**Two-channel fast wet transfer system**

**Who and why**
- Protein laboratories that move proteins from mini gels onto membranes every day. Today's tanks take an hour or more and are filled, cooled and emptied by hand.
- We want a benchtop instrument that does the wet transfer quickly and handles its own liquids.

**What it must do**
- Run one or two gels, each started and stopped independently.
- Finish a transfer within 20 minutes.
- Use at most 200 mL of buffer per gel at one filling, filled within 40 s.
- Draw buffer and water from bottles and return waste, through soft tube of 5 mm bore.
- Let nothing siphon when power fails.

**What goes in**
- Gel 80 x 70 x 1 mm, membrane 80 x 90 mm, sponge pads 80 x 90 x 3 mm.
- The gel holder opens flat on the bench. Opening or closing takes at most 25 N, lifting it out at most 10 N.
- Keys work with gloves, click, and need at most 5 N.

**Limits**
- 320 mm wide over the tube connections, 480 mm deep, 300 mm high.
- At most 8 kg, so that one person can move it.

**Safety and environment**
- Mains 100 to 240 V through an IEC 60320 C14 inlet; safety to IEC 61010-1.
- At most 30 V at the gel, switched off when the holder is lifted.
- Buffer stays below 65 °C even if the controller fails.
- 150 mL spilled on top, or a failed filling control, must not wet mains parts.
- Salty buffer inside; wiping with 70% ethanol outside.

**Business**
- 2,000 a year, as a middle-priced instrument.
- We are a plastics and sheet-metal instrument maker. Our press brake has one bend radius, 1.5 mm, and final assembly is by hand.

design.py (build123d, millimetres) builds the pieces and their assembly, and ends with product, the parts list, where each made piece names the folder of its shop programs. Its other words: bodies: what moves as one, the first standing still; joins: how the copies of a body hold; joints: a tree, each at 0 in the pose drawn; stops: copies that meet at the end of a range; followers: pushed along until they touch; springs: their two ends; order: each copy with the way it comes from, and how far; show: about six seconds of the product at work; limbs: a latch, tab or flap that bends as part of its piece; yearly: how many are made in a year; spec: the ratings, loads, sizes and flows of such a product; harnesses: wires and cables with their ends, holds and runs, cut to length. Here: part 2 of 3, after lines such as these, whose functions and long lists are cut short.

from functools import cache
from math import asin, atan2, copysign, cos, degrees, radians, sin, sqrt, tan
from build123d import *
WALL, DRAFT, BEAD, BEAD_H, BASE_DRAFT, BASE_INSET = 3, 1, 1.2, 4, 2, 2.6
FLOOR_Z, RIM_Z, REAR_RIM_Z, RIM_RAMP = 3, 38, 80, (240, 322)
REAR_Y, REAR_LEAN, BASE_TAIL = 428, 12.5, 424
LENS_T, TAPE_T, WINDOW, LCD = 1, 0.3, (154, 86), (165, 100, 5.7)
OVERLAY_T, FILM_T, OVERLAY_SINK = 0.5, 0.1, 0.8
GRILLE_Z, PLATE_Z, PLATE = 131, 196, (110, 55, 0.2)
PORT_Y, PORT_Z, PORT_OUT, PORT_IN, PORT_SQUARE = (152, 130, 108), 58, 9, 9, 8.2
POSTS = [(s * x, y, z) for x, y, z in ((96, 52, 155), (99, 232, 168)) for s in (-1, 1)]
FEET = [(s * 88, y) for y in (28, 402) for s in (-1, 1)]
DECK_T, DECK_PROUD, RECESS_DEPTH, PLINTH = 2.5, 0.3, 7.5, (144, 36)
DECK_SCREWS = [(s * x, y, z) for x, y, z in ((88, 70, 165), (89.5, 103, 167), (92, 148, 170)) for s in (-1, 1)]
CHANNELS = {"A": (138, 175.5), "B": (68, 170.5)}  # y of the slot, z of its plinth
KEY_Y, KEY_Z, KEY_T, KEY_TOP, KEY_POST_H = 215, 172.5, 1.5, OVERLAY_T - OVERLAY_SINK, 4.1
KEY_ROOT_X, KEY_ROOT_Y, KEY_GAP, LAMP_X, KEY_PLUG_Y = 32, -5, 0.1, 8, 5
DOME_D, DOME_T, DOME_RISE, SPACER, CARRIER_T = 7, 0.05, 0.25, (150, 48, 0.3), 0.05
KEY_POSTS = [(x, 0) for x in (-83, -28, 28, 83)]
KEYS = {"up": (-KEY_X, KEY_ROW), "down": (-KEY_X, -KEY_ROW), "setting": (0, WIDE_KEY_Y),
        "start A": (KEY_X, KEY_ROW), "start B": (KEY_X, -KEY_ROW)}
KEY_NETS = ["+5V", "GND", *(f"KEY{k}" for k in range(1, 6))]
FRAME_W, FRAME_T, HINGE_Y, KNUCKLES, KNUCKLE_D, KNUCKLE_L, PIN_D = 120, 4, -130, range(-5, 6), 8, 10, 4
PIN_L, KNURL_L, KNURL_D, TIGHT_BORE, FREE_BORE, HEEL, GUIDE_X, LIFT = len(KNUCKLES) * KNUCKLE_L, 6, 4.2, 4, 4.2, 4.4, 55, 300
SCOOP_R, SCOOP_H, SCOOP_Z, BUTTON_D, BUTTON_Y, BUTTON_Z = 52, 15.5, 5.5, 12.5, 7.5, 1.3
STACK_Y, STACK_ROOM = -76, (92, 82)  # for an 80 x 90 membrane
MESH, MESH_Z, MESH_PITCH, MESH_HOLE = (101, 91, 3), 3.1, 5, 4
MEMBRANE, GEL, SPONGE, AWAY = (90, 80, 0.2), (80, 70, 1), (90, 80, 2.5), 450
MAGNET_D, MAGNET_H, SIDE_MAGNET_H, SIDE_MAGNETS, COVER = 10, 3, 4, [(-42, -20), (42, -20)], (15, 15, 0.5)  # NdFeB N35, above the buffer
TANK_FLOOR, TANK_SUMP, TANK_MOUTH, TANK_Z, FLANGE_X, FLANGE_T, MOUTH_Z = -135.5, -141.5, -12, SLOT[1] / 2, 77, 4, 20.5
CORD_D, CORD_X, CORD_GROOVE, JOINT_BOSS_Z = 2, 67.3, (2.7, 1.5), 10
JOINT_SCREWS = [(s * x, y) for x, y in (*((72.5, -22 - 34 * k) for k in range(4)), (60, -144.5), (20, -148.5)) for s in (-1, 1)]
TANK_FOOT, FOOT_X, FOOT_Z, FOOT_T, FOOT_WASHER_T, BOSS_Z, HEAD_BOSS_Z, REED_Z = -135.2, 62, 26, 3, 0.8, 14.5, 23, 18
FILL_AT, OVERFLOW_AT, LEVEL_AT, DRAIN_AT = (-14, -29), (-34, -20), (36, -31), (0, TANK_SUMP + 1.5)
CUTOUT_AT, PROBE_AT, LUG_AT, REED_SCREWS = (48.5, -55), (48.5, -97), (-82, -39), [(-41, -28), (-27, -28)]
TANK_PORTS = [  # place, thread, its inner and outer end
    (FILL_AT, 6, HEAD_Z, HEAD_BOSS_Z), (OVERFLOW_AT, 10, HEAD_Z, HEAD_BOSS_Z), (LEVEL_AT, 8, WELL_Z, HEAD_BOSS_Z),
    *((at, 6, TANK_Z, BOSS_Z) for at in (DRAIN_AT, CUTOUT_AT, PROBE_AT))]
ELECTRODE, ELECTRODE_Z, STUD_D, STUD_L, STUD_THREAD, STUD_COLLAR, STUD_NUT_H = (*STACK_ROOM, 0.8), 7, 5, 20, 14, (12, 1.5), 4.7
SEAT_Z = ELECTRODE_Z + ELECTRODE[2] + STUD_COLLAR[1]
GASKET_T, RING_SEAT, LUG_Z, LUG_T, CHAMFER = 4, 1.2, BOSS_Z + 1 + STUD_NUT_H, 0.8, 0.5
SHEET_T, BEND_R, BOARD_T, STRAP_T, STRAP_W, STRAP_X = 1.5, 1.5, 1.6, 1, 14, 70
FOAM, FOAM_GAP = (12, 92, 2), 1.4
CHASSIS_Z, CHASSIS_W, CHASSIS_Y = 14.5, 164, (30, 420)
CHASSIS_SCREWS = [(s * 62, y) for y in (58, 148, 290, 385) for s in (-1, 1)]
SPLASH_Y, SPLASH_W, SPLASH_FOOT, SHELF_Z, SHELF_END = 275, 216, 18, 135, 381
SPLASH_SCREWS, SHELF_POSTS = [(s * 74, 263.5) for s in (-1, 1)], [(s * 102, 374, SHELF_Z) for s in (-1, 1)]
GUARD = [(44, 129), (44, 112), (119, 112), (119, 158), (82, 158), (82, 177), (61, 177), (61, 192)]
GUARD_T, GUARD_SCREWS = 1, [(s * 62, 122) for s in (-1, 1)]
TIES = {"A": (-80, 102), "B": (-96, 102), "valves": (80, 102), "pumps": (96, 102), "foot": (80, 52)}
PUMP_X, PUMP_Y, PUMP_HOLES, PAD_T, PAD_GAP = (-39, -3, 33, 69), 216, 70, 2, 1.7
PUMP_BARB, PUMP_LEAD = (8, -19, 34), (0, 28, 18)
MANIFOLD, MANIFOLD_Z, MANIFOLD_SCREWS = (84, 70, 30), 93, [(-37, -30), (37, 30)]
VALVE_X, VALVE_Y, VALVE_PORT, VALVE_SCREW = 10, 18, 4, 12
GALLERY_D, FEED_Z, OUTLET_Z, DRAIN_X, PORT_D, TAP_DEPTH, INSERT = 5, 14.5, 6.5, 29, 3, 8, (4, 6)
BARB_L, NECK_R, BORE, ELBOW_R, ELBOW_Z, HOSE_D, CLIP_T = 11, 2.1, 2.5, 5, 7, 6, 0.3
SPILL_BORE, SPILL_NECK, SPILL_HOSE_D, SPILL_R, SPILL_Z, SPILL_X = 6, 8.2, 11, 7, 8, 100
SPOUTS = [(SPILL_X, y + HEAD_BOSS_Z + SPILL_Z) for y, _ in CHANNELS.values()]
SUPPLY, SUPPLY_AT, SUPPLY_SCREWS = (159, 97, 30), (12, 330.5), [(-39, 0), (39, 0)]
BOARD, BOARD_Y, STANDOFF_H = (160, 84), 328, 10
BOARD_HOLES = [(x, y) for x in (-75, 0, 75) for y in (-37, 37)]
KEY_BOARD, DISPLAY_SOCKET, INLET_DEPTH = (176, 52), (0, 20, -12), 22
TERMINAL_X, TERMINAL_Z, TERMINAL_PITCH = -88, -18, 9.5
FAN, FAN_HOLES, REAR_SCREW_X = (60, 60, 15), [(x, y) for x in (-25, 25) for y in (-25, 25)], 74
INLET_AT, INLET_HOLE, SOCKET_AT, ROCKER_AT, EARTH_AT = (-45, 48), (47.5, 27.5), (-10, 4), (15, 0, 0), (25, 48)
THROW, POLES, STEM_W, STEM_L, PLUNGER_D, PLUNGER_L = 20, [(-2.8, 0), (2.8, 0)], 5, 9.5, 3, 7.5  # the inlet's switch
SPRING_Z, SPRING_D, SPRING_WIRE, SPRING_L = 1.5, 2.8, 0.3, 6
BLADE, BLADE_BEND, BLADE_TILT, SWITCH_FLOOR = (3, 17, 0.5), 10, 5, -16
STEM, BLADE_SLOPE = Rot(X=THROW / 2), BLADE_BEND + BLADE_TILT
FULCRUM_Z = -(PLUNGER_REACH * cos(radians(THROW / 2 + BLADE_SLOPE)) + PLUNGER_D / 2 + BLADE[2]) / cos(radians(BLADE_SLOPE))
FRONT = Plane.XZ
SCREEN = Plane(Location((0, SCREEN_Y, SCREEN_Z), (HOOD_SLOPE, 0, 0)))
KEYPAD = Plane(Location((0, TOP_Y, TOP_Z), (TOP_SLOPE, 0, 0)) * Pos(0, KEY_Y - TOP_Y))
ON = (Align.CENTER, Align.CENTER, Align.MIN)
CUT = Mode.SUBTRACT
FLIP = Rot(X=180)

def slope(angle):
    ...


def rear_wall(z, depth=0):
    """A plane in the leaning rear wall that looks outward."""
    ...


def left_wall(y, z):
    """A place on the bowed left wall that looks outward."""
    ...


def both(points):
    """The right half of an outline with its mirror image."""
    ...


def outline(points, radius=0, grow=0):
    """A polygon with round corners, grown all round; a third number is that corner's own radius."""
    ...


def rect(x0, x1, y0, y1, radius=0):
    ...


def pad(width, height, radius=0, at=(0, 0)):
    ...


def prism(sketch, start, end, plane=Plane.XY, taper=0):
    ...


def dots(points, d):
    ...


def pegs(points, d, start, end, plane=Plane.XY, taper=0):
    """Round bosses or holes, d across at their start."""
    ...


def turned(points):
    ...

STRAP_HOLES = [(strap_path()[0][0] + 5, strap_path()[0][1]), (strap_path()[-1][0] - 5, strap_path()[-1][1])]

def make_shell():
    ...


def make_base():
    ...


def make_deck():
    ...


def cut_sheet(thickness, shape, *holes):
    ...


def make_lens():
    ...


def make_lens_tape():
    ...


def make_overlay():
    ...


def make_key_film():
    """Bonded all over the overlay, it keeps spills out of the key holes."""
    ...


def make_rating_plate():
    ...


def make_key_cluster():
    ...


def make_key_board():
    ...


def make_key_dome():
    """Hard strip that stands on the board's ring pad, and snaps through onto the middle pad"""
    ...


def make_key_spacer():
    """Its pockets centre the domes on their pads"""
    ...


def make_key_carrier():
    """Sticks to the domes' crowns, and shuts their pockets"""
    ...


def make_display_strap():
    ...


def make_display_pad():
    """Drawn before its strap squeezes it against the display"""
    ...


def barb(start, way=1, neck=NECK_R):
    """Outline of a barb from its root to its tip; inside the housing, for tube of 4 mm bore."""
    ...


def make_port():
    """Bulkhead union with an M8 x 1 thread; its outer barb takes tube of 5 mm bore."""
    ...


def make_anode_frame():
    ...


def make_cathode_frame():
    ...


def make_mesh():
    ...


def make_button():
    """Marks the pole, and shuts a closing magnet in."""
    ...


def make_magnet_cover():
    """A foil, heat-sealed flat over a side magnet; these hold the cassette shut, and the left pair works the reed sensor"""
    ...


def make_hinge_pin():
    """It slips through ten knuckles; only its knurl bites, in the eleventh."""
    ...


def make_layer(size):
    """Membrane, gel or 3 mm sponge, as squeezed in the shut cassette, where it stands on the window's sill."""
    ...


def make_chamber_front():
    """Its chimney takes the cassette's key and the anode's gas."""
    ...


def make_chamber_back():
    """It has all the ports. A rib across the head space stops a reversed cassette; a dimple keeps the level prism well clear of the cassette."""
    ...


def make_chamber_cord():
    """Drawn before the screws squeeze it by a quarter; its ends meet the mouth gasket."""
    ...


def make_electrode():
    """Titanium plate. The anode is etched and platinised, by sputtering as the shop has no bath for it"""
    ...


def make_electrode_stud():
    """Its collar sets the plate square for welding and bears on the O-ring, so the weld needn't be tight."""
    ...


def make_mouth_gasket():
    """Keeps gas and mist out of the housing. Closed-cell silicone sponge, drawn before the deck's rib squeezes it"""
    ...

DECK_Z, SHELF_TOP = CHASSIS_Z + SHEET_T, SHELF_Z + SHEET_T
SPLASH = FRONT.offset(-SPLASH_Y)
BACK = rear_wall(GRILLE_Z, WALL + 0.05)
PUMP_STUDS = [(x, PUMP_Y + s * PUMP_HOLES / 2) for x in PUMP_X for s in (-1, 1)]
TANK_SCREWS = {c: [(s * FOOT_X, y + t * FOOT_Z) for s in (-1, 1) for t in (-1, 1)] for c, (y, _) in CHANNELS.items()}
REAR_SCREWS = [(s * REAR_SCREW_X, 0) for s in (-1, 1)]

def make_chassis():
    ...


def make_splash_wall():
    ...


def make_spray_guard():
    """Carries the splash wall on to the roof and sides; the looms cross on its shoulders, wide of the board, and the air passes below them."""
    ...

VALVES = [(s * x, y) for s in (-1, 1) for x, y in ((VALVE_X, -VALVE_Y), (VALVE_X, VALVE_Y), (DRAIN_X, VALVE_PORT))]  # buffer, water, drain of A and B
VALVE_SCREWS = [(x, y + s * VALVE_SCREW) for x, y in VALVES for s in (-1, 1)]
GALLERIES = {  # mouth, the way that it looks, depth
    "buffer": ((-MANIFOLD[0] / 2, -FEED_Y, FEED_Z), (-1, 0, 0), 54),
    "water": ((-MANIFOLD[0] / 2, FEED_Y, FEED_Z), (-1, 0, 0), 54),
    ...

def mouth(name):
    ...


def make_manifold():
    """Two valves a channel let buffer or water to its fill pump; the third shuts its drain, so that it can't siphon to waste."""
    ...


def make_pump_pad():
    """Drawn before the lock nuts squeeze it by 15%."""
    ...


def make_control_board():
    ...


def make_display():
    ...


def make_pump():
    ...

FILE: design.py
def make_valve():
    """Shut without current; its passage is drawn open, and without the face seals"""
    with BuildPart() as p:
        add(cut_sheet(3, pad(18, 31, 2), dots([(0, -VALVE_SCREW), (0, VALVE_SCREW)], 3.4)))
        add(prism(pad(18, 16, 2), 3, 28))
        add(pegs([(0, -VALVE_PORT), (0, VALVE_PORT)], PORT_D, 0, 4) + prism(pad(4, 12), 3, 6), mode=CUT)
    return p.part


def make_elbow():
    with BuildPart() as p:
        add(turned([(0, -5), (3, -5), (3, 0), (ELBOW_R, 0), (ELBOW_R, ELBOW_Z + 4, 1), (0, ELBOW_Z + 4)]))
        add(Pos(Z=ELBOW_Z) * Rot(Y=90) * turned([(BORE / 2, 3), (2.1, 3), *barb(ELBOW_R)[1:]]))
        add([pegs([(0, 0)], 3, -5, ELBOW_Z + 2), pegs([(0, ELBOW_Z)], BORE, 0, ELBOW_R + 1, Plane.YZ)], mode=CUT)
    return p.part


def make_overflow_elbow():
    bore, neck, crest = SPILL_BORE / 2, SPILL_NECK / 2, SPILL_R + BARB_L - 5
    with BuildPart() as p:
        add(turned([(0, -7), (5, -7), (5, 0), (SPILL_R, 0), (SPILL_R, SPILL_Z + 5.5, 1), (0, SPILL_Z + 5.5)]))
        add(Pos(Z=SPILL_Z) * Rot(Y=90) * turned([(0, 0), (neck, 0), (neck, crest), (neck + 0.5, crest), (bore + 0.7, crest + 5), (0, crest + 5)]))
        add([pegs([(0, 0)], SPILL_BORE + 0.5, -7, SPILL_Z + 3.5), pegs([(0, SPILL_Z)], SPILL_BORE, 0, SPILL_R + BARB_L, Plane.YZ)], mode=CUT)
    return p.part


def make_probe(d, height):
    """Thermistor or thermostat; the face of its M6 stud lies flush in the wetted wall."""
    return turned([(0, TANK_Z - BOSS_Z), (3, TANK_Z - BOSS_Z), (3, 0), (d / 2, 0), (d / 2, height, 1), (0, height)])


def make_level_sensor():
    return turned([(0, -8.5), (2.5, -6), (4, -6), (4, 0), (6, 0), (6, 7, 1), (0, 7)])


def make_reed_sensor():
    with BuildPart() as p:
        add(cut_sheet(3, rect(-11.5, 11.5, -4, 5), dots([(-7, 0), (7, 0)], 3.2)))
        add(prism(rect(-11.5, 11.5, 4.5, 11), 0, 6))
    return p.part


def make_power_supply():
    with BuildPart() as p:
        add([prism(pad(*SUPPLY[:2], 1), -SUPPLY[2], 0), prism(rect(TERMINAL_X, 0, -34, 34), -24, -12)])
        add([pegs(SUPPLY_SCREWS, 3, -6, 0), pegs([(k * TERMINAL_PITCH, TERMINAL_Z) for k in range(-3, 4)], 3, TERMINAL_X, TERMINAL_X + 7, Plane.YZ)], mode=CUT)
    return p.part


def make_fan():
    with BuildPart() as p:
        add(cut_sheet(FAN[2], pad(*FAN[:2], 4), dots(FAN_HOLES, 3.4), dots([(0, 0)], FAN[0] - 3)))
        Cylinder(13, FAN[2], align=ON)
        with PolarLocations(0, 2, 45, 180):
            Box(FAN[0], 3, 1.5, align=ON)
        with Locations((0, 0, 8.5)), PolarLocations(19, 7):
            Box(16, 13, 1, rotation=(40, 0, 0))
    return p.part


def make_mains_inlet():
    """Snap-in IEC 60320 C14 inlet with fuse drawer and switch."""
    w, h = INLET_HOLE[0] - 0.4, INLET_HOLE[1] - 0.5
    with BuildPart() as p:
        add([prism(pad(w + 4, h + 4, 2), 0, 2), prism(pad(w, h, 1), -INLET_DEPTH, 0)])
        for s in (-1, 1):
            add(prism(outline([(s * w / 2, -WALL - 0.2), (s * (w / 2 + 0.8), -WALL - 0.2), (s * w / 2, -9)]), -4, 4, FRONT))
        socket = Pos(SOCKET_AT) * outline(both([(7, -8.2), (12.2, -3), (12.2, 8.2)]), 1)
        add([prism(socket, -15, 2), prism(pad(22, 6, 1, (SOCKET_AT[0], -9)), 1.5, 2), prism(pad(11, 19, 0.5, ROCKER_AT), -5, 2)], mode=CUT)
        swing = 2 * STEM_L * sin(radians(THROW / 2)) + STEM_W * cos(radians(THROW / 2))
        add(prism(pad(11, swing, at=ROCKER_AT), -STEM_L - 1, 0), mode=CUT)  # its walls stop the rocker's stem
        seat, end = lambda y: (y, FULCRUM_Z - y * slope(BLADE_SLOPE)), BLADE[1] / 2 + 0.2
        well = outline(both([(end, 0), seat(end), seat(end - 2), (end - 2, SWITCH_FLOOR), (1, SWITCH_FLOOR), seat(0)]))
        with Locations(ROCKER_AT), Locations(*POLES):  # a well for each blade, with fixed contact, knife edge and rest
            add(prism(well, -BLADE[0] / 2 - 0.15, BLADE[0] / 2 + 0.15, Plane.YZ), mode=CUT)
        add([Pos(SOCKET_AT) * prism(pad(2, 4, at=(x, y)), -15, top) for x, y, top in ((-7, 2, -2), (7, 2, -2), (0, -2, 1))])
        add(pegs([(0, 0)], 2.1, ROCKER_AT[0] - 7, ROCKER_AT[0] + 7, Plane.YZ), mode=CUT)
    return p.part


def make_rocker():
    with BuildPart() as p:
        add(prism(outline([(-8, -1.5), (8, -1.5), (8, 5.5), (0, 3), (-8, 2.8)]), -5.3, 5.3, Plane.YZ))
        add([pegs([(0, 0)], 2, -6.9, 6.9, Plane.YZ), STEM * prism(pad(10.6, STEM_W, 1), -STEM_L, 0)])
        add(STEM * pegs(POLES, PLUNGER_D + 0.1, -STEM_L, SPRING_Z), mode=CUT)
    return p.part


def make_rocker_plunger():
    """Its spring presses it on the greased blade; past the knife edge it tips the blade and throws the rocker"""
    with BuildPart() as p:
        with Locations((0, 0, PLUNGER_D / 2 - PLUNGER_L)):
            Sphere(PLUNGER_D / 2)
            Cylinder(PLUNGER_D / 2, PLUNGER_L - PLUNGER_D / 2, align=ON)
    return p.part


def make_contact_blade():
    """A seesaw whose crease rides on the knife edge; it lies on its contact when the switch is on"""
    half, crest = BLADE[1] / 2, BLADE[2] / cos(radians(BLADE_BEND))
    tip = -half * slope(BLADE_BEND)
    return prism(outline(both([(0, 0), (half, tip), (half, tip + crest), (0, crest)])), -BLADE[0] / 2, BLADE[0] / 2, Plane.YZ)


def make_screw(d, length, tapping=False):
    """Pan head with a cross recess."""
    r, h = {2.9: (2.75, 2.4), 3: (2.8, 2.4), 3.5: (3.3, 2.9), 4: (4, 3.1)}[d]
    tip = [(0.1 * d, -length), (d / 2, 0.8 * d - length)] if tapping else [(0.38 * d, -length), (d / 2, 0.12 * d - length)]
    with BuildPart() as p:
        add(turned([(0, -length), *tip, (d / 2, 0), (r, 0), (r, h / 2), (0.62 * r, h), (0, h)]))
        with Locations((0, 0, h)), PolarLocations(0, 2, 0, 180):
            Box(r, d / 5, h, mode=CUT)
    return p.part


def make_nut(d, flats, height):
    with BuildPart() as p:
        with BuildSketch():
            RegularPolygon(flats / 2, 6, major_radius=False)
            Circle(d / 2, mode=CUT)
        extrude(amount=height)
    return p.part


def make_lock_nut(d, flats):
    with BuildPart() as p:
        add([make_nut(d, flats, 0.8 * d), turned([(d / 2, 0.8 * d), (0.47 * flats, 0.8 * d), (0.47 * flats, d + 0.5), (0.4 * flats, d + 1), (d / 2, d + 1)])])
    return p.part


def make_clinch_nut(d, shank, body, height):
    return turned([(d / 2, -0.9), (shank / 2, -0.9), (shank / 2, 0), (body / 2, 0), (body / 2, height), (d / 2, height)])


def make_round(d, length, bore=0):
    """Standoff, stud, washer or magnet; also a hose clip, without its ears"""
    return turned([(bore / 2, 0), (d / 2, 0), (d / 2, length), (bore / 2, length)])


def make_o_ring():
    with BuildPart() as p:
        Torus(STUD_D / 2 + 0.75, 0.75)
    return p.part


def make_foot():
    return turned([(0, 0), (10, 0), (8.4, -FLOOR_Z), (0, -FLOOR_Z)])


# ---------------------------------------------------------------- places
FORE = [Pos(0, y, z) * FRONT.location for y, z in CHANNELS.values()]  # anode sides of A and B
AFT = [place * Rot(Y=180) for place in FORE]  # cathode sides
SIDES = [place * Pos(0, STACK_Y) for place in FORE + AFT]
POCKETS = [place * Pos(at) for place in FORE + AFT for at in SIDE_MAGNETS]
PORTS = [left_wall(y, PORT_Z) for y in PORT_Y]
PUMPS = [Pos(x, PUMP_Y, DECK_Z + PAD_GAP) for x in PUMP_X]  # drain A, fill A, fill B, drain B
BLOCK = SPLASH.location * Pos(0, MANIFOLD_Z)
ELBOWS = [place * Pos(*at, z) * Rot(Z=turn) for place, turns in zip(AFT, ((-45, 40), (215, 140)))
          for at, z, turn in zip((FILL_AT, DRAIN_AT), (HEAD_BOSS_Z, BOSS_Z), turns)]
ELBOWS += [BLOCK * mouth(name) for name in GALLERIES]
BARBS = {f"Elbow-{n}": place * Pos(ELBOW_R, 0, ELBOW_Z) * Rot(Y=90) for n, place in enumerate(ELBOWS, 1)}
BARBS |= {f"{x} port-1": place * Pos(Z=-PORT_IN) * FLIP for x, place in zip(("Buffer", "Water", "Waste"), PORTS)}
BARBS |= {f"Pump-{n}.{x}": place * Pos(s * PUMP_BARB[0], *PUMP_BARB[1:]) for n, place in enumerate(PUMPS, 1) for x, s in (("in", -1), ("out", 1))}
# A shut valve or a kinked waste tube puts the drain pumps' 1 bar on these barbs; the other hoses suck or end in a vented chamber
CLIPPED = ["Pump-1.out", "Elbow-10", "Pump-4.out", "Elbow-11", "Elbow-7", "Waste port-1"]
REEDS = [place * Pos(REED_SCREWS[0][0] + 7, REED_SCREWS[0][1], REED_Z) for place in FORE]
LEVELS = [place * Pos(*LEVEL_AT, HEAD_BOSS_Z) for place in AFT]
CUTOUTS, PROBES = ([place * Pos(*at, BOSS_Z) for place in AFT] for at in (CUTOUT_AT, PROBE_AT))
SPILLS = [place * Pos(*OVERFLOW_AT, HEAD_BOSS_Z) * Rot(Z=180) for place in AFT]
EARTH = FRONT.offset(SHEET_T / 2 - CHASSIS_Y[1]).location * Pos(EARTH_AT)
BOND_Z = LUG_T + 0.5 + 3.2  # the inlet's earth has a toothed washer and a nut of its own
INLET = Pos(INLET_AT[0], BASE_TAIL + (INLET_AT[1] - FLOOR_Z) * slope(BASE_DRAFT), INLET_AT[1]) * Rot(X=-90 - BASE_DRAFT)
ROCKER = INLET * Pos(ROCKER_AT)
PLUNGERS = [ROCKER * STEM * Pos(*at, SPRING_Z - SPRING_L) for at in POLES]
BLADES = [ROCKER * Pos(*at, FULCRUM_Z) * Rot(X=-BLADE_TILT) for at in POLES]
FAN_PLACE = BACK.location * Pos(Z=-SHEET_T) * FLIP
DISPLAY = SCREEN.offset(-WALL).location
CLUSTER = Pos(0, KEY_Y, KEY_Z)
KEY_BOARD_Z = -KEY_POST_H - BOARD_T
STACK_Z = MESH_Z - SPONGE[2]


def spread(piece, points, z=0, on=Location()):
    return [on * Pos(*at, z) * piece for at in points]


def each(piece, places, at=Location()):
    return [place * at * piece for place in places]


if __name__ == "__main__":
    port, button, stud_nut = make_port(), make_button(), make_nut(5, 8, STUD_NUT_H)
    tapping, long_tapping, m3_short, m3 = make_screw(2.9, 9.5, True), make_screw(2.9, 13, True), make_screw(3, 6), make_screw(3, 8)
    feet = [Pos(*at, z + TANK_FOOT) for c, (_, z) in CHANNELS.items() for at in TANK_SCREWS[c]]
    m3_clinch, m4_clinch, m3_lock = make_clinch_nut(3, 4.2, 6.3, 1.5), make_clinch_nut(4, 5.4, 7.9, 2), make_lock_nut(3, 5.5)
    assembly = Compound(children=[
        Location() * make_base(),  # Base-1
        Location() * make_shell(),  # Shell-1
        Location() * make_deck(),  # Deck-1
        *spread(make_foot(), FEET, FLOOR_Z),  # Foot
        *each(make_screw(3.5, 16, True), [Pos(at) for at in POSTS], Pos(Z=-WALL) * FLIP),  # Case screw
        *spread(make_screw(4, 8), REAR_SCREWS, WALL + 0.05, BACK.location),  # Rear screw
        *each(tapping, [Pos(at) for at in DECK_SCREWS], Pos(Z=-DECK_T) * FLIP),  # Deck screw
        rear_wall(PLATE_Z).location * make_rating_plate(),  # Rating plate-1
        SCREEN.offset(-LENS_T).location * make_lens(),  # Lens-1
        SCREEN.offset(-LENS_T - TAPE_T).location * make_lens_tape(),  # Lens tape-1
        DISPLAY * make_display(),  # Display-1
        *spread(make_display_strap(), [(-STRAP_X, 0), (STRAP_X, 0)]),  # Display strap
        *spread(make_display_pad(), [(-STRAP_X, 0), (STRAP_X, 0)], -LCD[2] - FOAM_GAP, DISPLAY),  # Display pad
        *each(tapping, [Pos(s * STRAP_X, y, z - STRAP_T / 2) for y, z in STRAP_HOLES for s in (-1, 1)], FLIP),  # Strap screw
        KEYPAD.offset(-OVERLAY_SINK).location * make_overlay(),  # Overlay-1
        KEYPAD.offset(OVERLAY_T - OVERLAY_SINK).location * make_key_film(),  # Key film-1
        CLUSTER * make_key_cluster(),  # Key cluster-1
        CLUSTER * Pos(Z=KEY_BOARD_Z) * make_key_board(),  # Key board-1
        CLUSTER * Pos(Z=-KEY_POST_H) * make_key_spacer(),  # Key spacer-1
        *spread(make_key_dome(), KEYS.values(), -KEY_POST_H, CLUSTER),  # Key dome
        CLUSTER * Pos(Z=SPACER[2] - KEY_POST_H) * make_key_carrier(),  # Key carrier-1
        *each(long_tapping, [CLUSTER * Pos(*at, KEY_BOARD_Z) for at in KEY_POSTS], FLIP),  # Board screw
        PORTS[0] * port,  # Buffer port-1
        PORTS[1] * port,  # Water port-1
        PORTS[2] * port,  # Waste port-1
        *each(make_nut(8, 13, 4), PORTS, Pos(Z=-WALL - 0.02) * FLIP),  # Port nut
        Location() * make_chassis(),  # Chassis-1
        *spread(tapping, CHASSIS_SCREWS, DECK_Z),  # Chassis screw
        *each(m3_clinch, [Pos(*at, CHASSIS_Z) for at in SPLASH_SCREWS], FLIP),  # Floor nut
        *each(m4_clinch, [BACK.location * Pos(*at, -SHEET_T) for at in REAR_SCREWS], FLIP),  # Rear nut
        *spread(make_round(7.1, 25, 4), TANK_SCREWS["A"], CHASSIS_Z),  # Tall standoff
        *spread(make_round(7.1, 20, 4), TANK_SCREWS["B"], CHASSIS_Z),  # Short standoff
        EARTH * Pos(Z=-SHEET_T) * make_round(4, 16),  # Earth stud-1
        EARTH * Pos(Z=LUG_T) * make_round(8, 0.5, 4.3),  # Earth washer-1
        EARTH * Pos(Z=LUG_T + 0.5) * make_nut(4, 7, 3.2),  # Earth nut-1
        EARTH * Pos(Z=BOND_Z + LUG_T) * make_lock_nut(4, 7),  # Bond nut-1
        FAN_PLACE * make_fan(),  # Fan-1
        *spread(make_round(3, 25), FAN_HOLES, -SHEET_T, FAN_PLACE),  # Fan stud
        *spread(m3_lock, FAN_HOLES, FAN[2], FAN_PLACE),  # Fan nut
        INLET * make_mains_inlet(),  # Mains inlet-1
        ROCKER * make_rocker(),  # Rocker-1
        *each(make_round(SPRING_D, SPRING_L, SPRING_D - 2 * SPRING_WIRE), PLUNGERS),  # Rocker spring
        *each(make_rocker_plunger(), PLUNGERS),  # Rocker plunger
        *each(make_contact_blade(), BLADES),  # Contact blade
        *each(make_pump(), PUMPS),  # Pump
        *each(make_pump_pad(), PUMPS, Pos(Z=-PAD_GAP)),  # Pump pad
        *spread(make_round(3, 12), PUMP_STUDS, CHASSIS_Z),  # Pump stud
        *spread(m3_lock, PUMP_STUDS, DECK_Z + PAD_GAP + PAD_T),  # Pump nut
        Location() * make_splash_wall(),  # Splash wall-1
        *spread(m3_short, SPLASH_SCREWS, DECK_Z + SHEET_T),  # Wall screw
        SPLASH.location * make_spray_guard(),  # Spray guard-1
        *each(m3_clinch, [SPLASH.location * Pos(*at, -SHEET_T) for at in GUARD_SCREWS], FLIP),  # Guard nut
        *spread(m3_short, GUARD_SCREWS, GUARD_T, SPLASH.location),  # Guard screw
        Pos(*SUPPLY_AT, SHELF_Z) * make_power_supply(),  # Power supply-1
        *spread(make_round(7, 0.5, 3.2), SUPPLY_SCREWS, SHELF_TOP, Pos(SUPPLY_AT)),  # Supply washer
        *spread(make_screw(3, 5), SUPPLY_SCREWS, SHELF_TOP + 0.5, Pos(SUPPLY_AT)),  # Supply screw
        *each(m3_clinch, [Pos(at) for at in SHELF_POSTS], Pos(Z=SHEET_T)),  # Shelf nut
        *each(m3, [Pos(at) for at in SHELF_POSTS], Pos(Z=-WALL) * FLIP),  # Shelf screw
        *spread(make_round(4.2, STANDOFF_H, 3), BOARD_HOLES, SHELF_Z, Pos(0, BOARD_Y)),  # Board standoff
        Pos(0, BOARD_Y, SHELF_Z + STANDOFF_H) * make_control_board(),  # Control board-1
        *spread(m3_short, BOARD_HOLES, SHELF_Z + STANDOFF_H + BOARD_T, Pos(0, BOARD_Y)),  # Standoff screw
        BLOCK * make_manifold(),  # Manifold-1
        *each(m4_clinch, [BLOCK * Pos(*at, -SHEET_T) for at in MANIFOLD_SCREWS], FLIP),  # Manifold nut
        *spread(make_screw(4, 35), MANIFOLD_SCREWS, MANIFOLD[2], BLOCK),  # Manifold screw
        *spread(make_round(INSERT[0], -INSERT[1], 3), VALVE_SCREWS, MANIFOLD[2], BLOCK),  # Valve insert
        *spread(make_valve(), VALVES, MANIFOLD[2], BLOCK),  # Valve
        *spread(m3, VALVE_SCREWS, MANIFOLD[2] + 3, BLOCK),  # Flange screw
        *each(make_elbow(), ELBOWS),  # Elbow
        *each(make_round(HOSE_D + 2 * CLIP_T, 4, HOSE_D), [BARBS[name] for name in CLIPPED], Pos(Z=1.5)),  # Hose clip
        *each(make_chamber_front(), FORE),  # Chamber front
        *each(make_chamber_back(), AFT),  # Chamber back
        *each(make_chamber_cord(), FORE, Pos(Z=CORD_GROOVE[1] / 2)),  # Chamber seal
        *each(long_tapping, [place * Pos(*at, FLANGE_T) for place in AFT for at in JOINT_SCREWS]),  # Joint screw
        *each(make_round(9, FOOT_WASHER_T, 4.3), [foot * Pos(Z=z) for z in (-FOOT_WASHER_T, FOOT_T) for foot in feet]),  # Chamber washer
        *each(make_screw(4, 12), feet, Pos(Z=FOOT_T + FOOT_WASHER_T)),  # Chamber screw
        *each(make_mouth_gasket(), [Pos(0, y, z + TANK_MOUTH - 0.2) for y, z in CHANNELS.values()]),  # Mouth gasket
        *each(make_overflow_elbow(), SPILLS),  # Overflow elbow
        *each(make_probe(16, 10), CUTOUTS),  # Thermal cut-out
        *each(make_probe(10, 7), PROBES),  # Temperature sensor
        *each(make_electrode(), SIDES[:2], Pos(Z=ELECTRODE_Z)),  # Electrode
        *each(make_electrode(), SIDES[2:], Pos(Z=ELECTRODE_Z)),  # Counter electrode
        *each(make_electrode_stud(), SIDES, Pos(Z=ELECTRODE_Z)),  # Electrode stud

        *each(make_o_ring(), SIDES, Pos(Z=SEAT_Z + RING_SEAT / 2)),  # O-ring
        *each(make_round(10, 1, 5.3), SIDES, Pos(Z=BOSS_Z)),  # Stud washer
        *each(stud_nut, SIDES, Pos(Z=BOSS_Z + 1)),  # Stud nut
        *each(stud_nut, SIDES, Pos(Z=LUG_Z + LUG_T)),  # Terminal nut
        *each(make_level_sensor(), LEVELS),  # Level sensor
        *each(make_reed_sensor(), REEDS),  # Reed sensor
        *[screw for place in FORE for screw in spread(tapping, REED_SCREWS, REED_Z + 3, place)],  # Sensor screw
        *each(make_anode_frame(), FORE),  # Anode frame
        *each(make_cathode_frame(), AFT),  # Cathode frame
        *each(make_mesh(), SIDES, Pos(Z=MESH_Z)),  # Mesh
        *each(make_hinge_pin(), FORE, Pos(0, HINGE_Y) * Rot(Y=90)),  # Hinge pin
        *each(button, FORE, Pos(0, BUTTON_Y, BUTTON_Z)),  # Red button
        *each(button, AFT, Pos(0, BUTTON_Y, BUTTON_Z)),  # Black button
        *each(make_round(MAGNET_D, MAGNET_H), FORE + AFT, Pos(0, BUTTON_Y, BUTTON_Z)),  # Magnet
        *each(make_round(MAGNET_D, SIDE_MAGNET_H), POCKETS, Pos(Z=COVER[2])),  # Side magnet
        *each(make_magnet_cover(), POCKETS),  # Magnet cover
        *each(make_layer(SPONGE), SIDES, Pos(Z=STACK_Z)),  # Sponge
        *each(make_layer(MEMBRANE), SIDES[:2], Pos(Z=STACK_Z - MEMBRANE[2])),  # Membrane
        *each(make_layer(GEL), SIDES[:2], Pos(Z=-STACK_Z)),  # Gel
    ])


# ---------------------------------------------------------------- product
def xyz(place, at=(0, 0, 0)):
    return [round(v, 2) for v in (place * Pos(at)).position]


def way(place, along=(0, 0, 1)):
    return [round(v, 4) for v in (place * Pos(along)).position - place.position]


def copies(name, numbers):
    return [f"{name}-{n}" for n in (range(1, numbers + 1) if isinstance(numbers, int) else numbers)]


def put(name, numbers=1, source=None, travel=20):
    names = [name] if name[0] == "@" else copies(name, numbers)
    return {"put": names, "from": source, "travel": travel} if source else {"put": names}


def group(name, *steps):
    return {"group": name, "steps": list(steps)}


def thread(d, pitch, start, end, at=(0, 0), male=True):
    return {"male": male, "d": d, "pitch": pitch, "from": [*at, start], "to": [*at, end]}


UP, DOWN, LEFT, RIGHT, AHEAD, BEHIND = [0, 0, 1], [0, 0, -1], [-1, 0, 0], [1, 0, 0], [0, -1, 0], [0, 1, 0]
PORT_THREADS = [thread(8, 1, -2, -PORT_IN)]
CHAMBER_THREADS = [thread(d, 1, top, start, at, False) for at, d, start, top in TANK_PORTS]
WHITE, GREEN, BLACK, STEEL = "#e2e2e0 plastic", "#22ab60 plastic", "black plastic", "galvanised steel DX51D"

MADE = {  # material, finish, and folder if it is shared
    "Base": ("ABS V0", "#66676a plastic"), "Shell": ("PC-ABS V0", WHITE), "Deck": ("ABS", GREEN),
    "Rating plate": ("PET", "aluminium"), "Lens": ("PC", "clear"), "Lens tape": ("PET", "#2c2c2e plastic"),
    "Overlay": ("PET", "#b9b9bc plastic"), "Key cluster": ("PC", "#2fc072 plastic"), "Display strap": (STEEL, "zinc steel"),
    "Key board": ("FR4", "green"), "Control board": ("FR4", "green"),
    "Buffer port": ("PP", "#1f35b5 plastic", "port"), "Water port": ("PP", GREEN, "port"), "Waste port": ("PP", "white plastic", "port"),
    "Chassis": (STEEL, "zinc steel"), "Splash wall": (STEEL, "zinc steel"), "Pump pad": ("rubber EPDM", "black rubber"),
    "Manifold": ("PP", "#d9d6c8 plastic"), "Chamber front": ("PP-GF30", BLACK), "Chamber back": ("PP-GF30", BLACK),
    "Mouth gasket": ("foam", "black rubber"), "Spray guard": ("PC V0", BLACK),
    "Electrode": ("titanium grade 2", "platinum"), "Counter electrode": ("titanium grade 2", "titanium"),
    "Electrode stud": ("titanium grade 2", "stainless steel"), "Anode frame": ("PP-GF30", WHITE), "Cathode frame": ("PP-GF30", WHITE),
    "Mesh": ("PP-GF30", "#85858a plastic"), "Hinge pin": ("titanium grade 5", "stainless steel"),
    "Red button": ("PP", "#c0281e plastic", "button"), "Black button": ("PP", BLACK, "button"),
    "Magnet cover": ("PP", WHITE), "Key film": ("PET", "clear"), "Display pad": ("foam", "black rubber"),
    "Key dome": ("stainless spring steel 301", "stainless steel"), "Key spacer": ("PET", "clear"), "Key carrier": ("PET", "white plastic")}
STANDARD = {
    "FOOT 20x3": ["Foot"], "TAPPING 3.5x16": ["Case screw"], "TAPPING 2.9x13": ["Board screw", "Joint screw"],
    "TAPPING 2.9x9.5": ["Deck screw", "Strap screw", "Chassis screw", "Sensor screw"],
    "ISO7045 M3x5": ["Supply screw"], "ISO7045 M3x6": ["Wall screw", "Standoff screw", "Guard screw"], "ISO7045 M3x8": ["Shelf screw", "Flange screw"],
    "INSERT M3x6": ["Valve insert"], "ISO7045 M4x8": ["Rear screw"], "ISO7045 M4x12": ["Chamber screw"], "ISO7045 M4x35": ["Manifold screw"],
    "CLINCH M3": ["Floor nut", "Shelf nut", "Guard nut"], "CLINCH M4": ["Rear nut", "Manifold nut"], "DIN137 M3": ["Supply washer"],
    "STUD M4x16": ["Earth stud"], "STUD M3x25": ["Fan stud"], "STUD M3x12": ["Pump stud"], "ISO4032 M4": ["Earth nut"], "ISO7089 M4": ["Chamber washer"],
    "STANDOFF M4x25": ["Tall standoff"], "STANDOFF M4x20": ["Short standoff"], "STANDOFF M3x10": ["Board standoff"],
    "ISO10511 M3": ["Fan nut", "Pump nut"], "ISO10511 M4": ["Bond nut"], "ISO4032 M5": ["Stud nut", "Terminal nut"], "ISO4035 M8x1": ["Port nut"],
    "ISO7089 M5": ["Stud washer"], "ORING 5x1.5": ["O-ring"], "MAGNET 10x3": ["Magnet"], "MAGNET 10x4": ["Side magnet"]}
INLET_UNIT = ("IEC C14 mains inlet 250 V with fuse 5x20 T3.15A and two-pole rocker switch 4 N; "
              f"its compression springs: wire {SPRING_WIRE}, 7 coils, free length 8.5 mm, 0.75 N/mm")
UNITS = {  # what is bought, material, finish, grams
    "Display": ("7 inch TFT display module with LED backlight, serial, 5 V 2.5 W", "glass", "#e6e8e8 plastic", 220),
    "Power supply": ("enclosed power supply 100-240 V to 24 V 150 W, with terminal cover", "aluminium", "aluminium", 480),
    "Fan": ("fan 60 x 15, 24 V 1.5 W", "PBT-GF30", BLACK, 40),
    "Mains inlet": (INLET_UNIT, "PA6", BLACK, 35), "Rocker": (INLET_UNIT, "PA6", BLACK, 1),
    "Rocker plunger": (INLET_UNIT, "PA6", "white plastic", 0.06), "Contact blade": (INLET_UNIT, "brass C260", "silver", 0.2),
    "Rocker spring": (INLET_UNIT, "spring steel", "steel", 0.04),
    "Pump": ("diaphragm liquid pump 24 V 3.6 W, 300 mL/min, PP and EPDM", "PP", "#3a3a3c plastic", 110),
    "Valve": ("solenoid valve 2/2 normally closed, 24 V 2 W, flange mount with EPDM face seals", "PPS-GF40", BLACK, 40),
    "Elbow": ("swivel elbow M6 to 4 mm barb, with EPDM seal", "PP", "white plastic", 1),
    "Overflow elbow": ("swivel elbow M10x1 to 8 mm barb, with EPDM seal", "PP", "white plastic", 3),
    "Chamber seal": ("O-ring cord 2 mm, 50 Shore A, cut to length", "silicone", "#b5482f rubber", 1.4),
    "Temperature sensor": ("screw-in NTC thermistor 10k, M6, insulated, with EPDM seal", "stainless steel 316", "stainless steel", 4),
    "Thermal cut-out": ("screw-in bimetal thermostat M6, opens at 55 C, 24 V 5 A, insulated, with EPDM seal", "stainless steel 316", "stainless steel", 7),
    "Earth washer": ("toothed lock washer DIN 6798 A 4.3", "spring steel", "zinc steel", 0.14),
    "Hose clip": ("spring band clip for 6 mm hose", "stainless steel 301", "stainless steel", 0.13),
    "Level sensor": ("optical level sensor M8x1, 5 V, with EPDM seal", "PSU", BLACK, 5),
    "Reed sensor": ("flange reed sensor, normally open", "PBT-GF30", BLACK, 3),
    "Sponge": ("transfer sponge 80 x 90", "foam", "white", 2), "Membrane": ("PVDF membrane 80 x 90", "PVDF", "white", 1),
    "Gel": ("mini gel 80 x 70 x 1", "polyacrylamide", "#6cc8c0 plastic", 6)}

pieces = {name: {"folder": (*folder, name.lower().replace(" ", "_"))[0], "material": material, "finish": finish}
          for name, (material, finish, *folder) in MADE.items()}
pieces |= {name: {"bought": size} for size, names in STANDARD.items() for name in names}
pieces |= {name: dict(zip(("bought", "material", "finish", "grams"), unit)) for name, unit in UNITS.items()}
for names, more in (
        (["Sponge", "Membrane", "Gel"], {"prop": True}),
        (["Key film", "Key dome", "Key carrier", "Hose clip"], {"flexible": True}),
        (["O-ring"], {"material": "rubber EPDM"}),
        (["Buffer port", "Water port", "Waste port"], {"threads": PORT_THREADS}),
        (["Chamber back"], {"threads": CHAMBER_THREADS}),
        (["Overflow elbow"], {"threads": [thread(10, 1, 0, -7)]}),
        (["Temperature sensor", "Thermal cut-out"], {"threads": [thread(6, 1, 0, TANK_Z - BOSS_Z)]}),
        (["Elbow"], {"threads": [thread(6, 1, 0, -5)]}),
        (["Level sensor"], {"threads": [thread(8, 1, 0, -6)]}),
        (["Power supply"], {"threads": [thread(3, 0.5, 0, -6, at, False) for at in SUPPLY_SCREWS]})):
    for name in names:
        pieces[name] |= more

joins = [[copy, host, how] for host, how, names in (
    ("Base-1", "glue", copies("Foot", 4)), ("Base-1", "snap", ["Mains inlet-1"]), ("Deck-1", "glue", copies("Mouth gasket", 2)),
    ("Shell-1", "glue", ["Lens tape-1", "Overlay-1", "Rating plate-1"]), ("Lens tape-1", "glue", ["Lens-1"]),
    ("Key board-1", "glue", ["Key spacer-1"]), ("Key carrier-1", "glue", ["Key spacer-1", *copies("Key dome", len(KEYS))]),
    ("Overlay-1", "glue", ["Key film-1"]), *((f"Display strap-{n}", "glue", [f"Display pad-{n}"]) for n in (1, 2)),
    ("Chassis-1", "press", copies("Floor nut", 2) + copies("Pump stud", 8) + copies("Rear nut", 2) + copies("Tall standoff", 4)
     + copies("Short standoff", 4) + copies("Fan stud", 4) + ["Earth stud-1"]),
    ("Manifold-1", "press", copies("Valve insert", len(VALVE_SCREWS))),
    ("Splash wall-1", "press", copies("Manifold nut", 2) + copies("Guard nut", 2) + copies("Shelf nut", 2) + copies("Board standoff", 6))) for copy in names]
# each clip clamps its hose on the neck of a barb
CLIPS = {f"Hose clip-{k}": name.split(".")[0] for k, name in enumerate(CLIPPED, 1)}
joins += [[clip, host, "clamp"] for clip, host in CLIPS.items()]
bodies = {"housing": ["Base-1"], "rocker": ["Rocker-1", *copies("Rocker spring", 2)], "plungers": copies("Rocker plunger", 2), "blades": copies("Contact blade", 2)}
joints = [{"name": "power", "type": "hinge", "on": "housing", "moves": "rocker", "at": xyz(INLET, ROCKER_AT), "axis": LEFT,
           "range": [0, THROW], "holds_by": ["Rocker plunger-1", "Contact blade-1"]},  # on at 0
          {"name": "plungers", "type": "slide", "on": "rocker", "moves": "plungers", "at": xyz(PLUNGERS[0]), "axis": way(PLUNGERS[0]), "range": [0, 0.7]},
          {"name": "contacts", "type": "hinge", "on": "housing", "moves": "blades", "at": xyz(BLADES[0]), "axis": RIGHT,
           "range": [0, 2 * BLADE_TILT], "after": {"power": THROW}, "holds_by": ["Rocker plunger-1", "Contact blade-1"]}]
followers = [{"joint": "plungers", "between": ["Rocker plunger-1", "Contact blade-1"], "toward": -1}]
springs = [{"copy": f"Rocker spring-{n}", "from": ["rocker", xyz(place, (0, 0, SPRING_L))], "to": ["plungers", xyz(place)]} for n, place in enumerate(PLUNGERS, 1)]
SWING = round(360 - 2 * degrees(atan2(FRAME_T, HEEL)), 1)
stops = [{"joint": joint, "at": at, "between": [copy, "Mains inlet-1"]}
         for joint, copy, off in (("power", "Rocker-1", THROW), ("contacts", "Contact blade-1", 2 * BLADE_TILT)) for at in (0, off)]
chambers, cassettes = [], []
for n, (c, place) in enumerate(zip(CHANNELS, FORE), 1):
    m, anode, cathode = n + 2, f"Anode frame-{n}", f"Cathode frame-{n}"  # n numbers the anode side, m the cathode side
    pair = lambda name, k: copies(name, [2 * k - 1, 2 * k])
    joins += [[f"Hinge pin-{n}", anode, "press"], [f"Electrode stud-{n}", f"Electrode-{n}", "weld"], [f"Electrode stud-{m}", f"Counter electrode-{n}", "weld"]]
    for body, k, leaf, button in ((f"cassette {c}", n, anode, f"Red button-{n}"), (f"leaf {c}", m, cathode, f"Black button-{n}")):
        welded = [button, *pair("Magnet cover", k)]  # the button is drawn without its shear joint's overlap
        bodies[body] = [leaf, f"Mesh-{k}", f"Magnet-{k}", *pair("Side magnet", k), *welded]
        joins += [[leaf, f"Mesh-{k}", "overmould"], *([copy, leaf, "weld"] for copy in welded)]
    bodies[f"cassette {c}"].append(f"Hinge pin-{n}")
    # the cassette leaves its slot at 134, and a hand carries it on; all three pairs of magnets hold it shut
    joints += [{"name": f"lift {c}", "type": "slide", "on": "housing", "moves": f"cassette {c}", "at": xyz(place), "axis": UP,
                "range": [0, LIFT], "comes_out": True},
               {"name": f"open {c}", "type": "hinge", "on": f"cassette {c}", "moves": f"leaf {c}", "at": xyz(place, (0, HINGE_Y, 0)),
                "axis": LEFT, "range": [0, SWING], "after": {f"lift {c}": LIFT}, "holds_by": copies("Magnet", [n, m])}]
    # the layers are clamped while it is shut, and lie loose only when it is open on the bench
    first = {f"lift {c}": LIFT, f"open {c}": 180}
    for layer, copy in (("top sponge", f"Sponge-{m}"), ("gel", f"Gel-{n}"), ("membrane", f"Membrane-{n}"), ("bottom sponge", f"Sponge-{n}")):
        bodies[f"{layer} {c}"] = [copy]
        joints.append({"name": f"take {layer} {c}", "type": "slide", "on": f"cassette {c}", "moves": f"{layer} {c}", "at": xyz(SIDES[n - 1]),
                       "axis": BEHIND, "range": [0, AWAY], "loose": True, "after": first})
        first = first | {f"take {layer} {c}": AWAY}
    stops += [{"joint": f"lift {c}", "at": 0, "between": [anode, "Deck-1"]},
              *({"joint": f"open {c}", "at": at, "between": [cathode, anode]} for at in (0, SWING))]
    for k, half, plate, inward, outward in ((n, "Chamber front", "Electrode", BEHIND, AHEAD), (m, "Chamber back", "Counter electrode", AHEAD, BEHIND)):
        fittings = [put("Reed sensor", [n], outward), put("Sensor screw", [2 * n - 1, 2 * n], outward), put("Chamber seal", [n], inward)] if k == n else [
            *(put(x, [n], outward) for x in ("Level sensor", "Temperature sensor", "Thermal cut-out", "Overflow elbow")), put("Elbow", [2 * n - 1, 2 * n], outward)]
        chambers += [group(f"electrode {k}", put(plate, [n]), put("Electrode stud", [k], outward), put("O-ring", [k], outward)),
                     group(f"half {k}", put(half, [n]), put(f"@electrode {k}", 1, inward, 30),
                           *(put(x, [k], outward) for x in ("Stud washer", "Stud nut", "Terminal nut")), *fittings)]
    batch = lambda size, k: range(size * (k - 1) + 1, size * k + 1)
    chambers += [group(f"chamber {c}", put(f"@half {n}"), put(f"@half {m}", 1, BEHIND), put("Joint screw", batch(len(JOINT_SCREWS), n), BEHIND)),
                 put("Chamber washer", batch(4, n), UP), put(f"@chamber {c}", 1, UP, 160),
                 put("Chamber washer", batch(4, m), UP), put("Chamber screw", batch(4, n), UP)]
    cassettes += [group(f"cathode {c}", put("Mesh", [m]), put("Cathode frame", [n], AHEAD), put("Magnet", [m], BEHIND), put("Black button", [n], BEHIND),
                        *(put(x, [2 * m - 1, 2 * m], AHEAD) for x in ("Side magnet", "Magnet cover"))),
                  group(f"loaded {c}", put("Mesh", [n]), put("Anode frame", [n], BEHIND), *(put(x, [n], AHEAD) for x in ("Magnet", "Red button")),
                        *(put(x, [2 * n - 1, 2 * n], BEHIND) for x in ("Side magnet", "Magnet cover")),
                        # the maker pins the leaves empty, and the user lays the stack in
                        *(put(x, [n], BEHIND) for x in ("Sponge", "Membrane", "Gel")), put("Sponge", [m], BEHIND),
                        put(f"@cathode {c}", 1, BEHIND), put("Hinge pin", [n], RIGHT, FRAME_W)),
                  put(f"@loaded {c}", 1, UP, 150)]


def key_limb(name, x, y):
    """A key swings on its two arms through its gap and the rise of its dome."""
    root = (copysign(KEY_ROOT_X, x), y) if x else (0, KEY_ROOT_Y)
    xs, ys = (sorted((root[0], x + copysign(15, x))), (y - 8, y + 8)) if x else ((-22, 22), (root[1], y + 8))
    lever = Vector(x, y) - Vector(root)
    return {"name": name, "of": "Key cluster-1", "box": [[xs[0], ys[0], -KEY_POST_H], [xs[1], ys[1], 18]], "at": xyz(CLUSTER, (*root, KEY_T / 2)),
            "axis": list(Vector(UP).cross(lever).normalized()), "range": [0, round(degrees((KEY_GAP + DOME_RISE) / lever.length), 1)]}


limbs = [key_limb(name, *at) for name, at in KEYS.items()]
TOGGLE = [copy for name in ("Rocker spring", "Rocker plunger", "Contact blade") for copy in copies(name, len(POLES))]
order = [
    put("Base"), put("Foot", 4, DOWN),
    group("floor", put("Chassis"),
          *(put(*x, DOWN, 30) for x in (("Floor nut", 2), ("Pump stud", 8), ("Tall standoff", 4), ("Short standoff", 4))),
          put("Earth stud", 1, BEHIND), *(put(x, 1, AHEAD) for x in ("Earth washer", "Earth nut", "Bond nut")), put("Fan stud", 4, way(BACK.location), 30),
          *(put(*x, way(FAN_PLACE), 25) for x in (("Rear nut", 2), ("Fan", 1), ("Fan nut", 4))),
          put("Pump pad", 4, UP), put("Pump", 4, UP), put("Pump nut", 8, UP)),
    put("@floor", 1, UP, 170), put("Chassis screw", 8, UP), {"put": ["Mains inlet-1", "Rocker-1", *TOGGLE], "from": BEHIND, "travel": 40},
    group("valve block", put("Manifold"), put("Valve insert", 12, AHEAD), put("Valve", 6, AHEAD), put("Flange screw", 12, AHEAD, 40),
          put("Elbow", [5, 6, 7], LEFT), put("Elbow", [8, 9, 10, 11], UP)),
    group("wall", put("Splash wall"), put("Manifold nut", 2, BEHIND), put("Guard nut", 2, BEHIND), put("Shelf nut", 2, UP), put("Board standoff", 6, DOWN),
          put("Power supply", 1, DOWN), put("Supply washer", 2, UP), put("Supply screw", 2, UP), put("Control board", 1, UP), put("Standoff screw", 6, UP),
          put("Spray guard", 1, AHEAD), put("Guard screw", 2, AHEAD), put("@valve block", 1, AHEAD), put("Manifold screw", 2, AHEAD, 60)),
    put("@wall", 1, UP, 170), put("Wall screw", 2, UP), put("Shelf screw", 2, DOWN, 150), *chambers,
    {"put": [clip for clip, host in CLIPS.items() if "port" not in host], "in_place": "opened"},
    group("key contacts", put("Key board"), put("Key spacer", 1, UP), put("Key dome", len(KEYS), UP), put("Key carrier", 1, UP)),
    group("top", put("Shell"), put("Deck", 1, UP, 80), put("Deck screw", 6, DOWN), put("Mouth gasket", 2, DOWN),
          put("Display", 1, DOWN, 60), put("Display pad", 2, DOWN), put("Display strap", 2, DOWN), put("Strap screw", 4, DOWN),
          put("Lens tape", 1, way(DISPLAY)), put("Lens", 1, way(DISPLAY)), put("Overlay", 1, UP), put("Key film", 1, UP),
          put("Key cluster", 1, DOWN), put("@key contacts", 1, DOWN), put("Board screw", 4, DOWN), put("Rating plate", 1, BEHIND),
          *(put(f"{x} port", 1, way(place), 30) for x, place in zip(("Buffer", "Water", "Waste"), PORTS)),
          *(put("Port nut", [n], way(place, DOWN), 25) for n, place in enumerate(PORTS, 1)),
          # this clip goes on once its hose is on, just before the shell comes down
          {"put": [clip for clip, host in CLIPS.items() if "port" in host], "in_place": "opened"}),
    put("@top", 1, UP, 160), put("Case screw", 4, DOWN, 180), put("Rear screw", 2, way(BACK.location)), *cassettes]


COLOURS = {"A": "blue", "B": "green"}


def end(copy, by, place, at=(0, 0, 0), out=UP, **more):
    return {"on": copy, "by": by, "at": xyz(place, at), "out": way(place, out), **more}


def plug(ref, board="Control board-1", **more):
    return {"board": board, "ref": ref, **more}


def wall_tie(name):
    return {"tie": "Splash wall-1", "at": xyz(SPLASH.location, (*TIES[name], 3.6)), "along": UP}


def shoulder(x):
    """Where a loom crosses the spray guard."""
    return [x, SPLASH_Y, GUARD[3][1] + 8]


def terminal(*numbers):
    """Screw terminals of the supply: L, N, earth, two minus, two plus."""
    at = lambda k: (SUPPLY_AT[0] + TERMINAL_X, SUPPLY_AT[1] + (4 - k) * TERMINAL_PITCH, SHELF_Z + TERMINAL_Z)
    return end("Power supply-1", "ferrule", Location(), at(sum(numbers) / len(numbers)), LEFT, after="Supply screw-1",
               pins={str(j): at(k) for j, k in enumerate(numbers, 1)})


def post_tie(dx, dy, z):
    x, y, _ = SHELF_POSTS[0]
    return {"tie": "Base-1", "at": [x + dx, y + dy, z], "along": UP}


def channel_loom(n, c, tail, *trunk):
    """The anode's current runs through the cut-out, which so needs neither controller nor transistor."""
    tie = xyz(FORE[n - 1], (LUG_AT[0] - 10, LUG_AT[1], WALL / 2))
    ring = lambda k: end(f"Electrode stud-{k}", "ring M5", SIDES[k - 1], (0, 0, LUG_Z), LEFT if k < 3 else RIGHT,
                         row=way(SIDES[k - 1]), after=f"Stud nut-{k}")
    return {"name": f"Channel {c}", "after": f"Chamber screw-{4 * n}",
            "ends": {"j": plug(f"J{n + 1}"), "anode": ring(n), "cathode": ring(n + 2),
                     "reed": end(f"Reed sensor-{n}", "lead", REEDS[n - 1], (-11.5, 8, 3), LEFT),
                     "level": end(f"Level sensor-{n}", "lead", LEVELS[n - 1], (6, 0, 4), RIGHT),
                     "cutout": end(f"Thermal cut-out-{n}", "lead", CUTOUTS[n - 1], (8, 0, 5), RIGHT),
                     "probe": end(f"Temperature sensor-{n}", "lead", PROBES[n - 1], (5, 0, 4), RIGHT)},
            "holds": {"eye": {"tie": f"Chamber front-{n}", "at": tie, "along": UP}, "wall": wall_tie(c)},
            "runs": [["anode", 110, "eye"], ["cathode", 110, "eye"], ["reed", 70, "eye"], ["level", 75, "eye"], ["cutout", 55, "eye"], ["probe", 85, "eye"],
                     {"via": ["eye", *trunk, "wall", tail, shoulder(-78 - 10 * n), "j"], "cover": "tape"}],
            "wires": [[f"ANODE_{c}", "j.1", "cutout.1", "AWG20 red", 2], [f"CELL_{c}", "cutout.2", "anode.1", "AWG20 red", 2],
                      [f"CATHODE_{c}", "j.2", "cathode.1", "AWG20 black", 2],
                      [f"REED_{c}", "j.3", "reed.1", f"AWG26 {COLOURS[c]}"], ["GND", "j.4", "reed.2", f"AWG26 {COLOURS[c]}"], ["+5V", "j.5", "level.1", "AWG26 red", 0.02],
                      [f"LEVEL_{c}", "j.6", "level.2", "AWG26 yellow"], ["GND", "j.7", "level.3", "AWG26 black"],
                      [f"TEMP_{c}", "j.8", "probe.1", "AWG26 white"], ["GND", "j.9", "probe.2", "AWG26 white"]]}


def valve_loom():
    coils = [f"{x}_{c}" for c in CHANNELS for x in ("BUFFER", "WATER", "DRAIN")]
    coil = lambda k, side: end(f"Valve-{k + 1}", "lead", BLOCK * Pos(*VALVES[k], MANIFOLD[2]), (9 * side, 0, 22), (side, 0, 0))
    return {"name": "Valves", "after": "@wall",
            "ends": {"j": plug("J4"), **{x: coil(k, copysign(1, VALVES[k][0])) for k, x in enumerate(coils)}},
            "holds": {"A": {"at": xyz(BLOCK, (-14, -37, 56)), "along": RIGHT}, "B": {"at": xyz(BLOCK, (60, -22, 36)), "along": BEHIND}, "wall": wall_tie("valves")},
            "runs": [*([x, length, x[-1]] for x, length in zip(coils, (32, 85, 62, 50, 70, 45))),
                     {"via": ["A", 85, "B", 55, "wall", 150, shoulder(88), "j"], "cover": "tape"}],
            "wires": [wire for k, x in enumerate(coils) for wire in (
                ["+24V_AUX", f"j.{2 * k + 1}", f"{x}.1", "AWG26 red", 0.1], [x, f"j.{2 * k + 2}", f"{x}.2", f"AWG26 {COLOURS[x[-1]]}", 0.1])]}


def lead(name, a, b, run, wires, holds=(), **cover):
    """Two ends, joined pin to pin."""
    return {"name": name, "after": "@wall", "ends": {"a": a, "b": b}, "holds": dict(holds), "runs": [{"via": ["a", *run, "b"], **cover}],
            "wires": [[net, f"a.{k}", f"b.{k}", *size] for k, (net, *size) in enumerate(wires, 1)]}


def tube(name, a, b, d, bore, run):
    return {"name": name, "after": "Chamber screw-8", "ends": {"a": a, "b": b}, "runs": [["a", *run, "b"]],
            "cables": [{"kind": f"silicone hose {d}x{bore}", "d": d, "from": "a", "to": "b"}]}


def hose(name, a, b, *run):
    return tube(name, *(end(x.split(".")[0], "fitting", BARBS[x], (0, 0, 1)) for x in (a, b)), HOSE_D, 4, run)


def overflow(n, c, length):
    """It falls all the way to its spout, and takes the fill pump's whole flow."""
    return tube(f"Overflow hose {c}", end(f"Overflow elbow-{n}", "fitting", SPILLS[n - 1], (SPILL_R + 1, 0, SPILL_Z), RIGHT),
                end("Base-1", "fitting", Pos(*SPOUTS[n - 1], FLOOR_Z + WALL + 1)), SPILL_HOSE_D, 8, [length])


# The leads and hoses to the shell have service loops: it is lifted clear and laid beside the base while they are connected.
harnesses = [
    lead("Mains", end("Mains inlet-1", "spade 4.8", INLET, (SOCKET_AT[0], -4, -INLET_DEPTH), DOWN, row=RIGHT, pitch=14), terminal(1, 2), [75, "post", 45],
         [("L", "0.75 mm2 brown", 2.5), ("N", "0.75 mm2 blue", 2.5)], {"post": post_tie(0, -12.4, 85)}, cover="sleeve"),
    lead("Earth", end("Mains inlet-1", "spade 4.8", INLET, (SOCKET_AT[0], 8, -INLET_DEPTH), DOWN),
         end("Earth stud-1", "ring M4", EARTH, out=LEFT, row=AHEAD, after="Earth stud-1"), [95], [("PE", "0.75 mm2 green-yellow")]),
    lead("Supply earth", end("Earth stud-1", "ring M4", EARTH * Rot(Z=-40), (0, 0, BOND_Z), LEFT, row=AHEAD, after="Earth nut-1"), terminal(3),
         [140, "post", 52], [("PE", "0.75 mm2 green-yellow")], {"post": post_tie(10.8, 0, 95)}),
    lead("24 V", plug("J1"), terminal(6, 5), [130, [-114, 325, 135]], [("+24V", "AWG18 red", 5.5), ("GND", "AWG18 black", 5.5)], cover="sleeve"),
    lead("Fan", plug("J9"), end("Fan-1", "lead", FAN_PLACE, (FAN[0] / 2, 15, 10), RIGHT), [65], [("+24V_AUX", "AWG26 red", 0.1), ("GND", "AWG26 black", 0.1)]),
    lead("Display", plug("J7"), end("Display-1", "JST XH 4", DISPLAY, DISPLAY_SOCKET, DOWN, row=RIGHT),
         [350, [-70, 365, 205], [-75, 320, 195], [-30, 312, 190], [-15, 345, 180], [-45, 372, 215]],
         [("+5V", "AWG24 red", 0.5), ("TX", "AWG24 yellow"), ("RX", "AWG24 white"), ("GND", "AWG24 black", 0.5)], cover="sleeve"),
    lead("Keys", plug("J8"), plug("J1", "Key board-1"), [380, [65, 365, 205], [85, 325, 195], [45, 320, 180], [35, 372, 200], "tape", 145, [20, 274, 195]],
         [(net, "AWG28 grey", 0.05) for net in KEY_NETS],
         {"tape": {"by": "tape", "on": "Display-1", "at": xyz(DISPLAY, (20, -12, DISPLAY_SOCKET[2] - 2)), "along": way(DISPLAY, AHEAD)}}, cover="tape"),
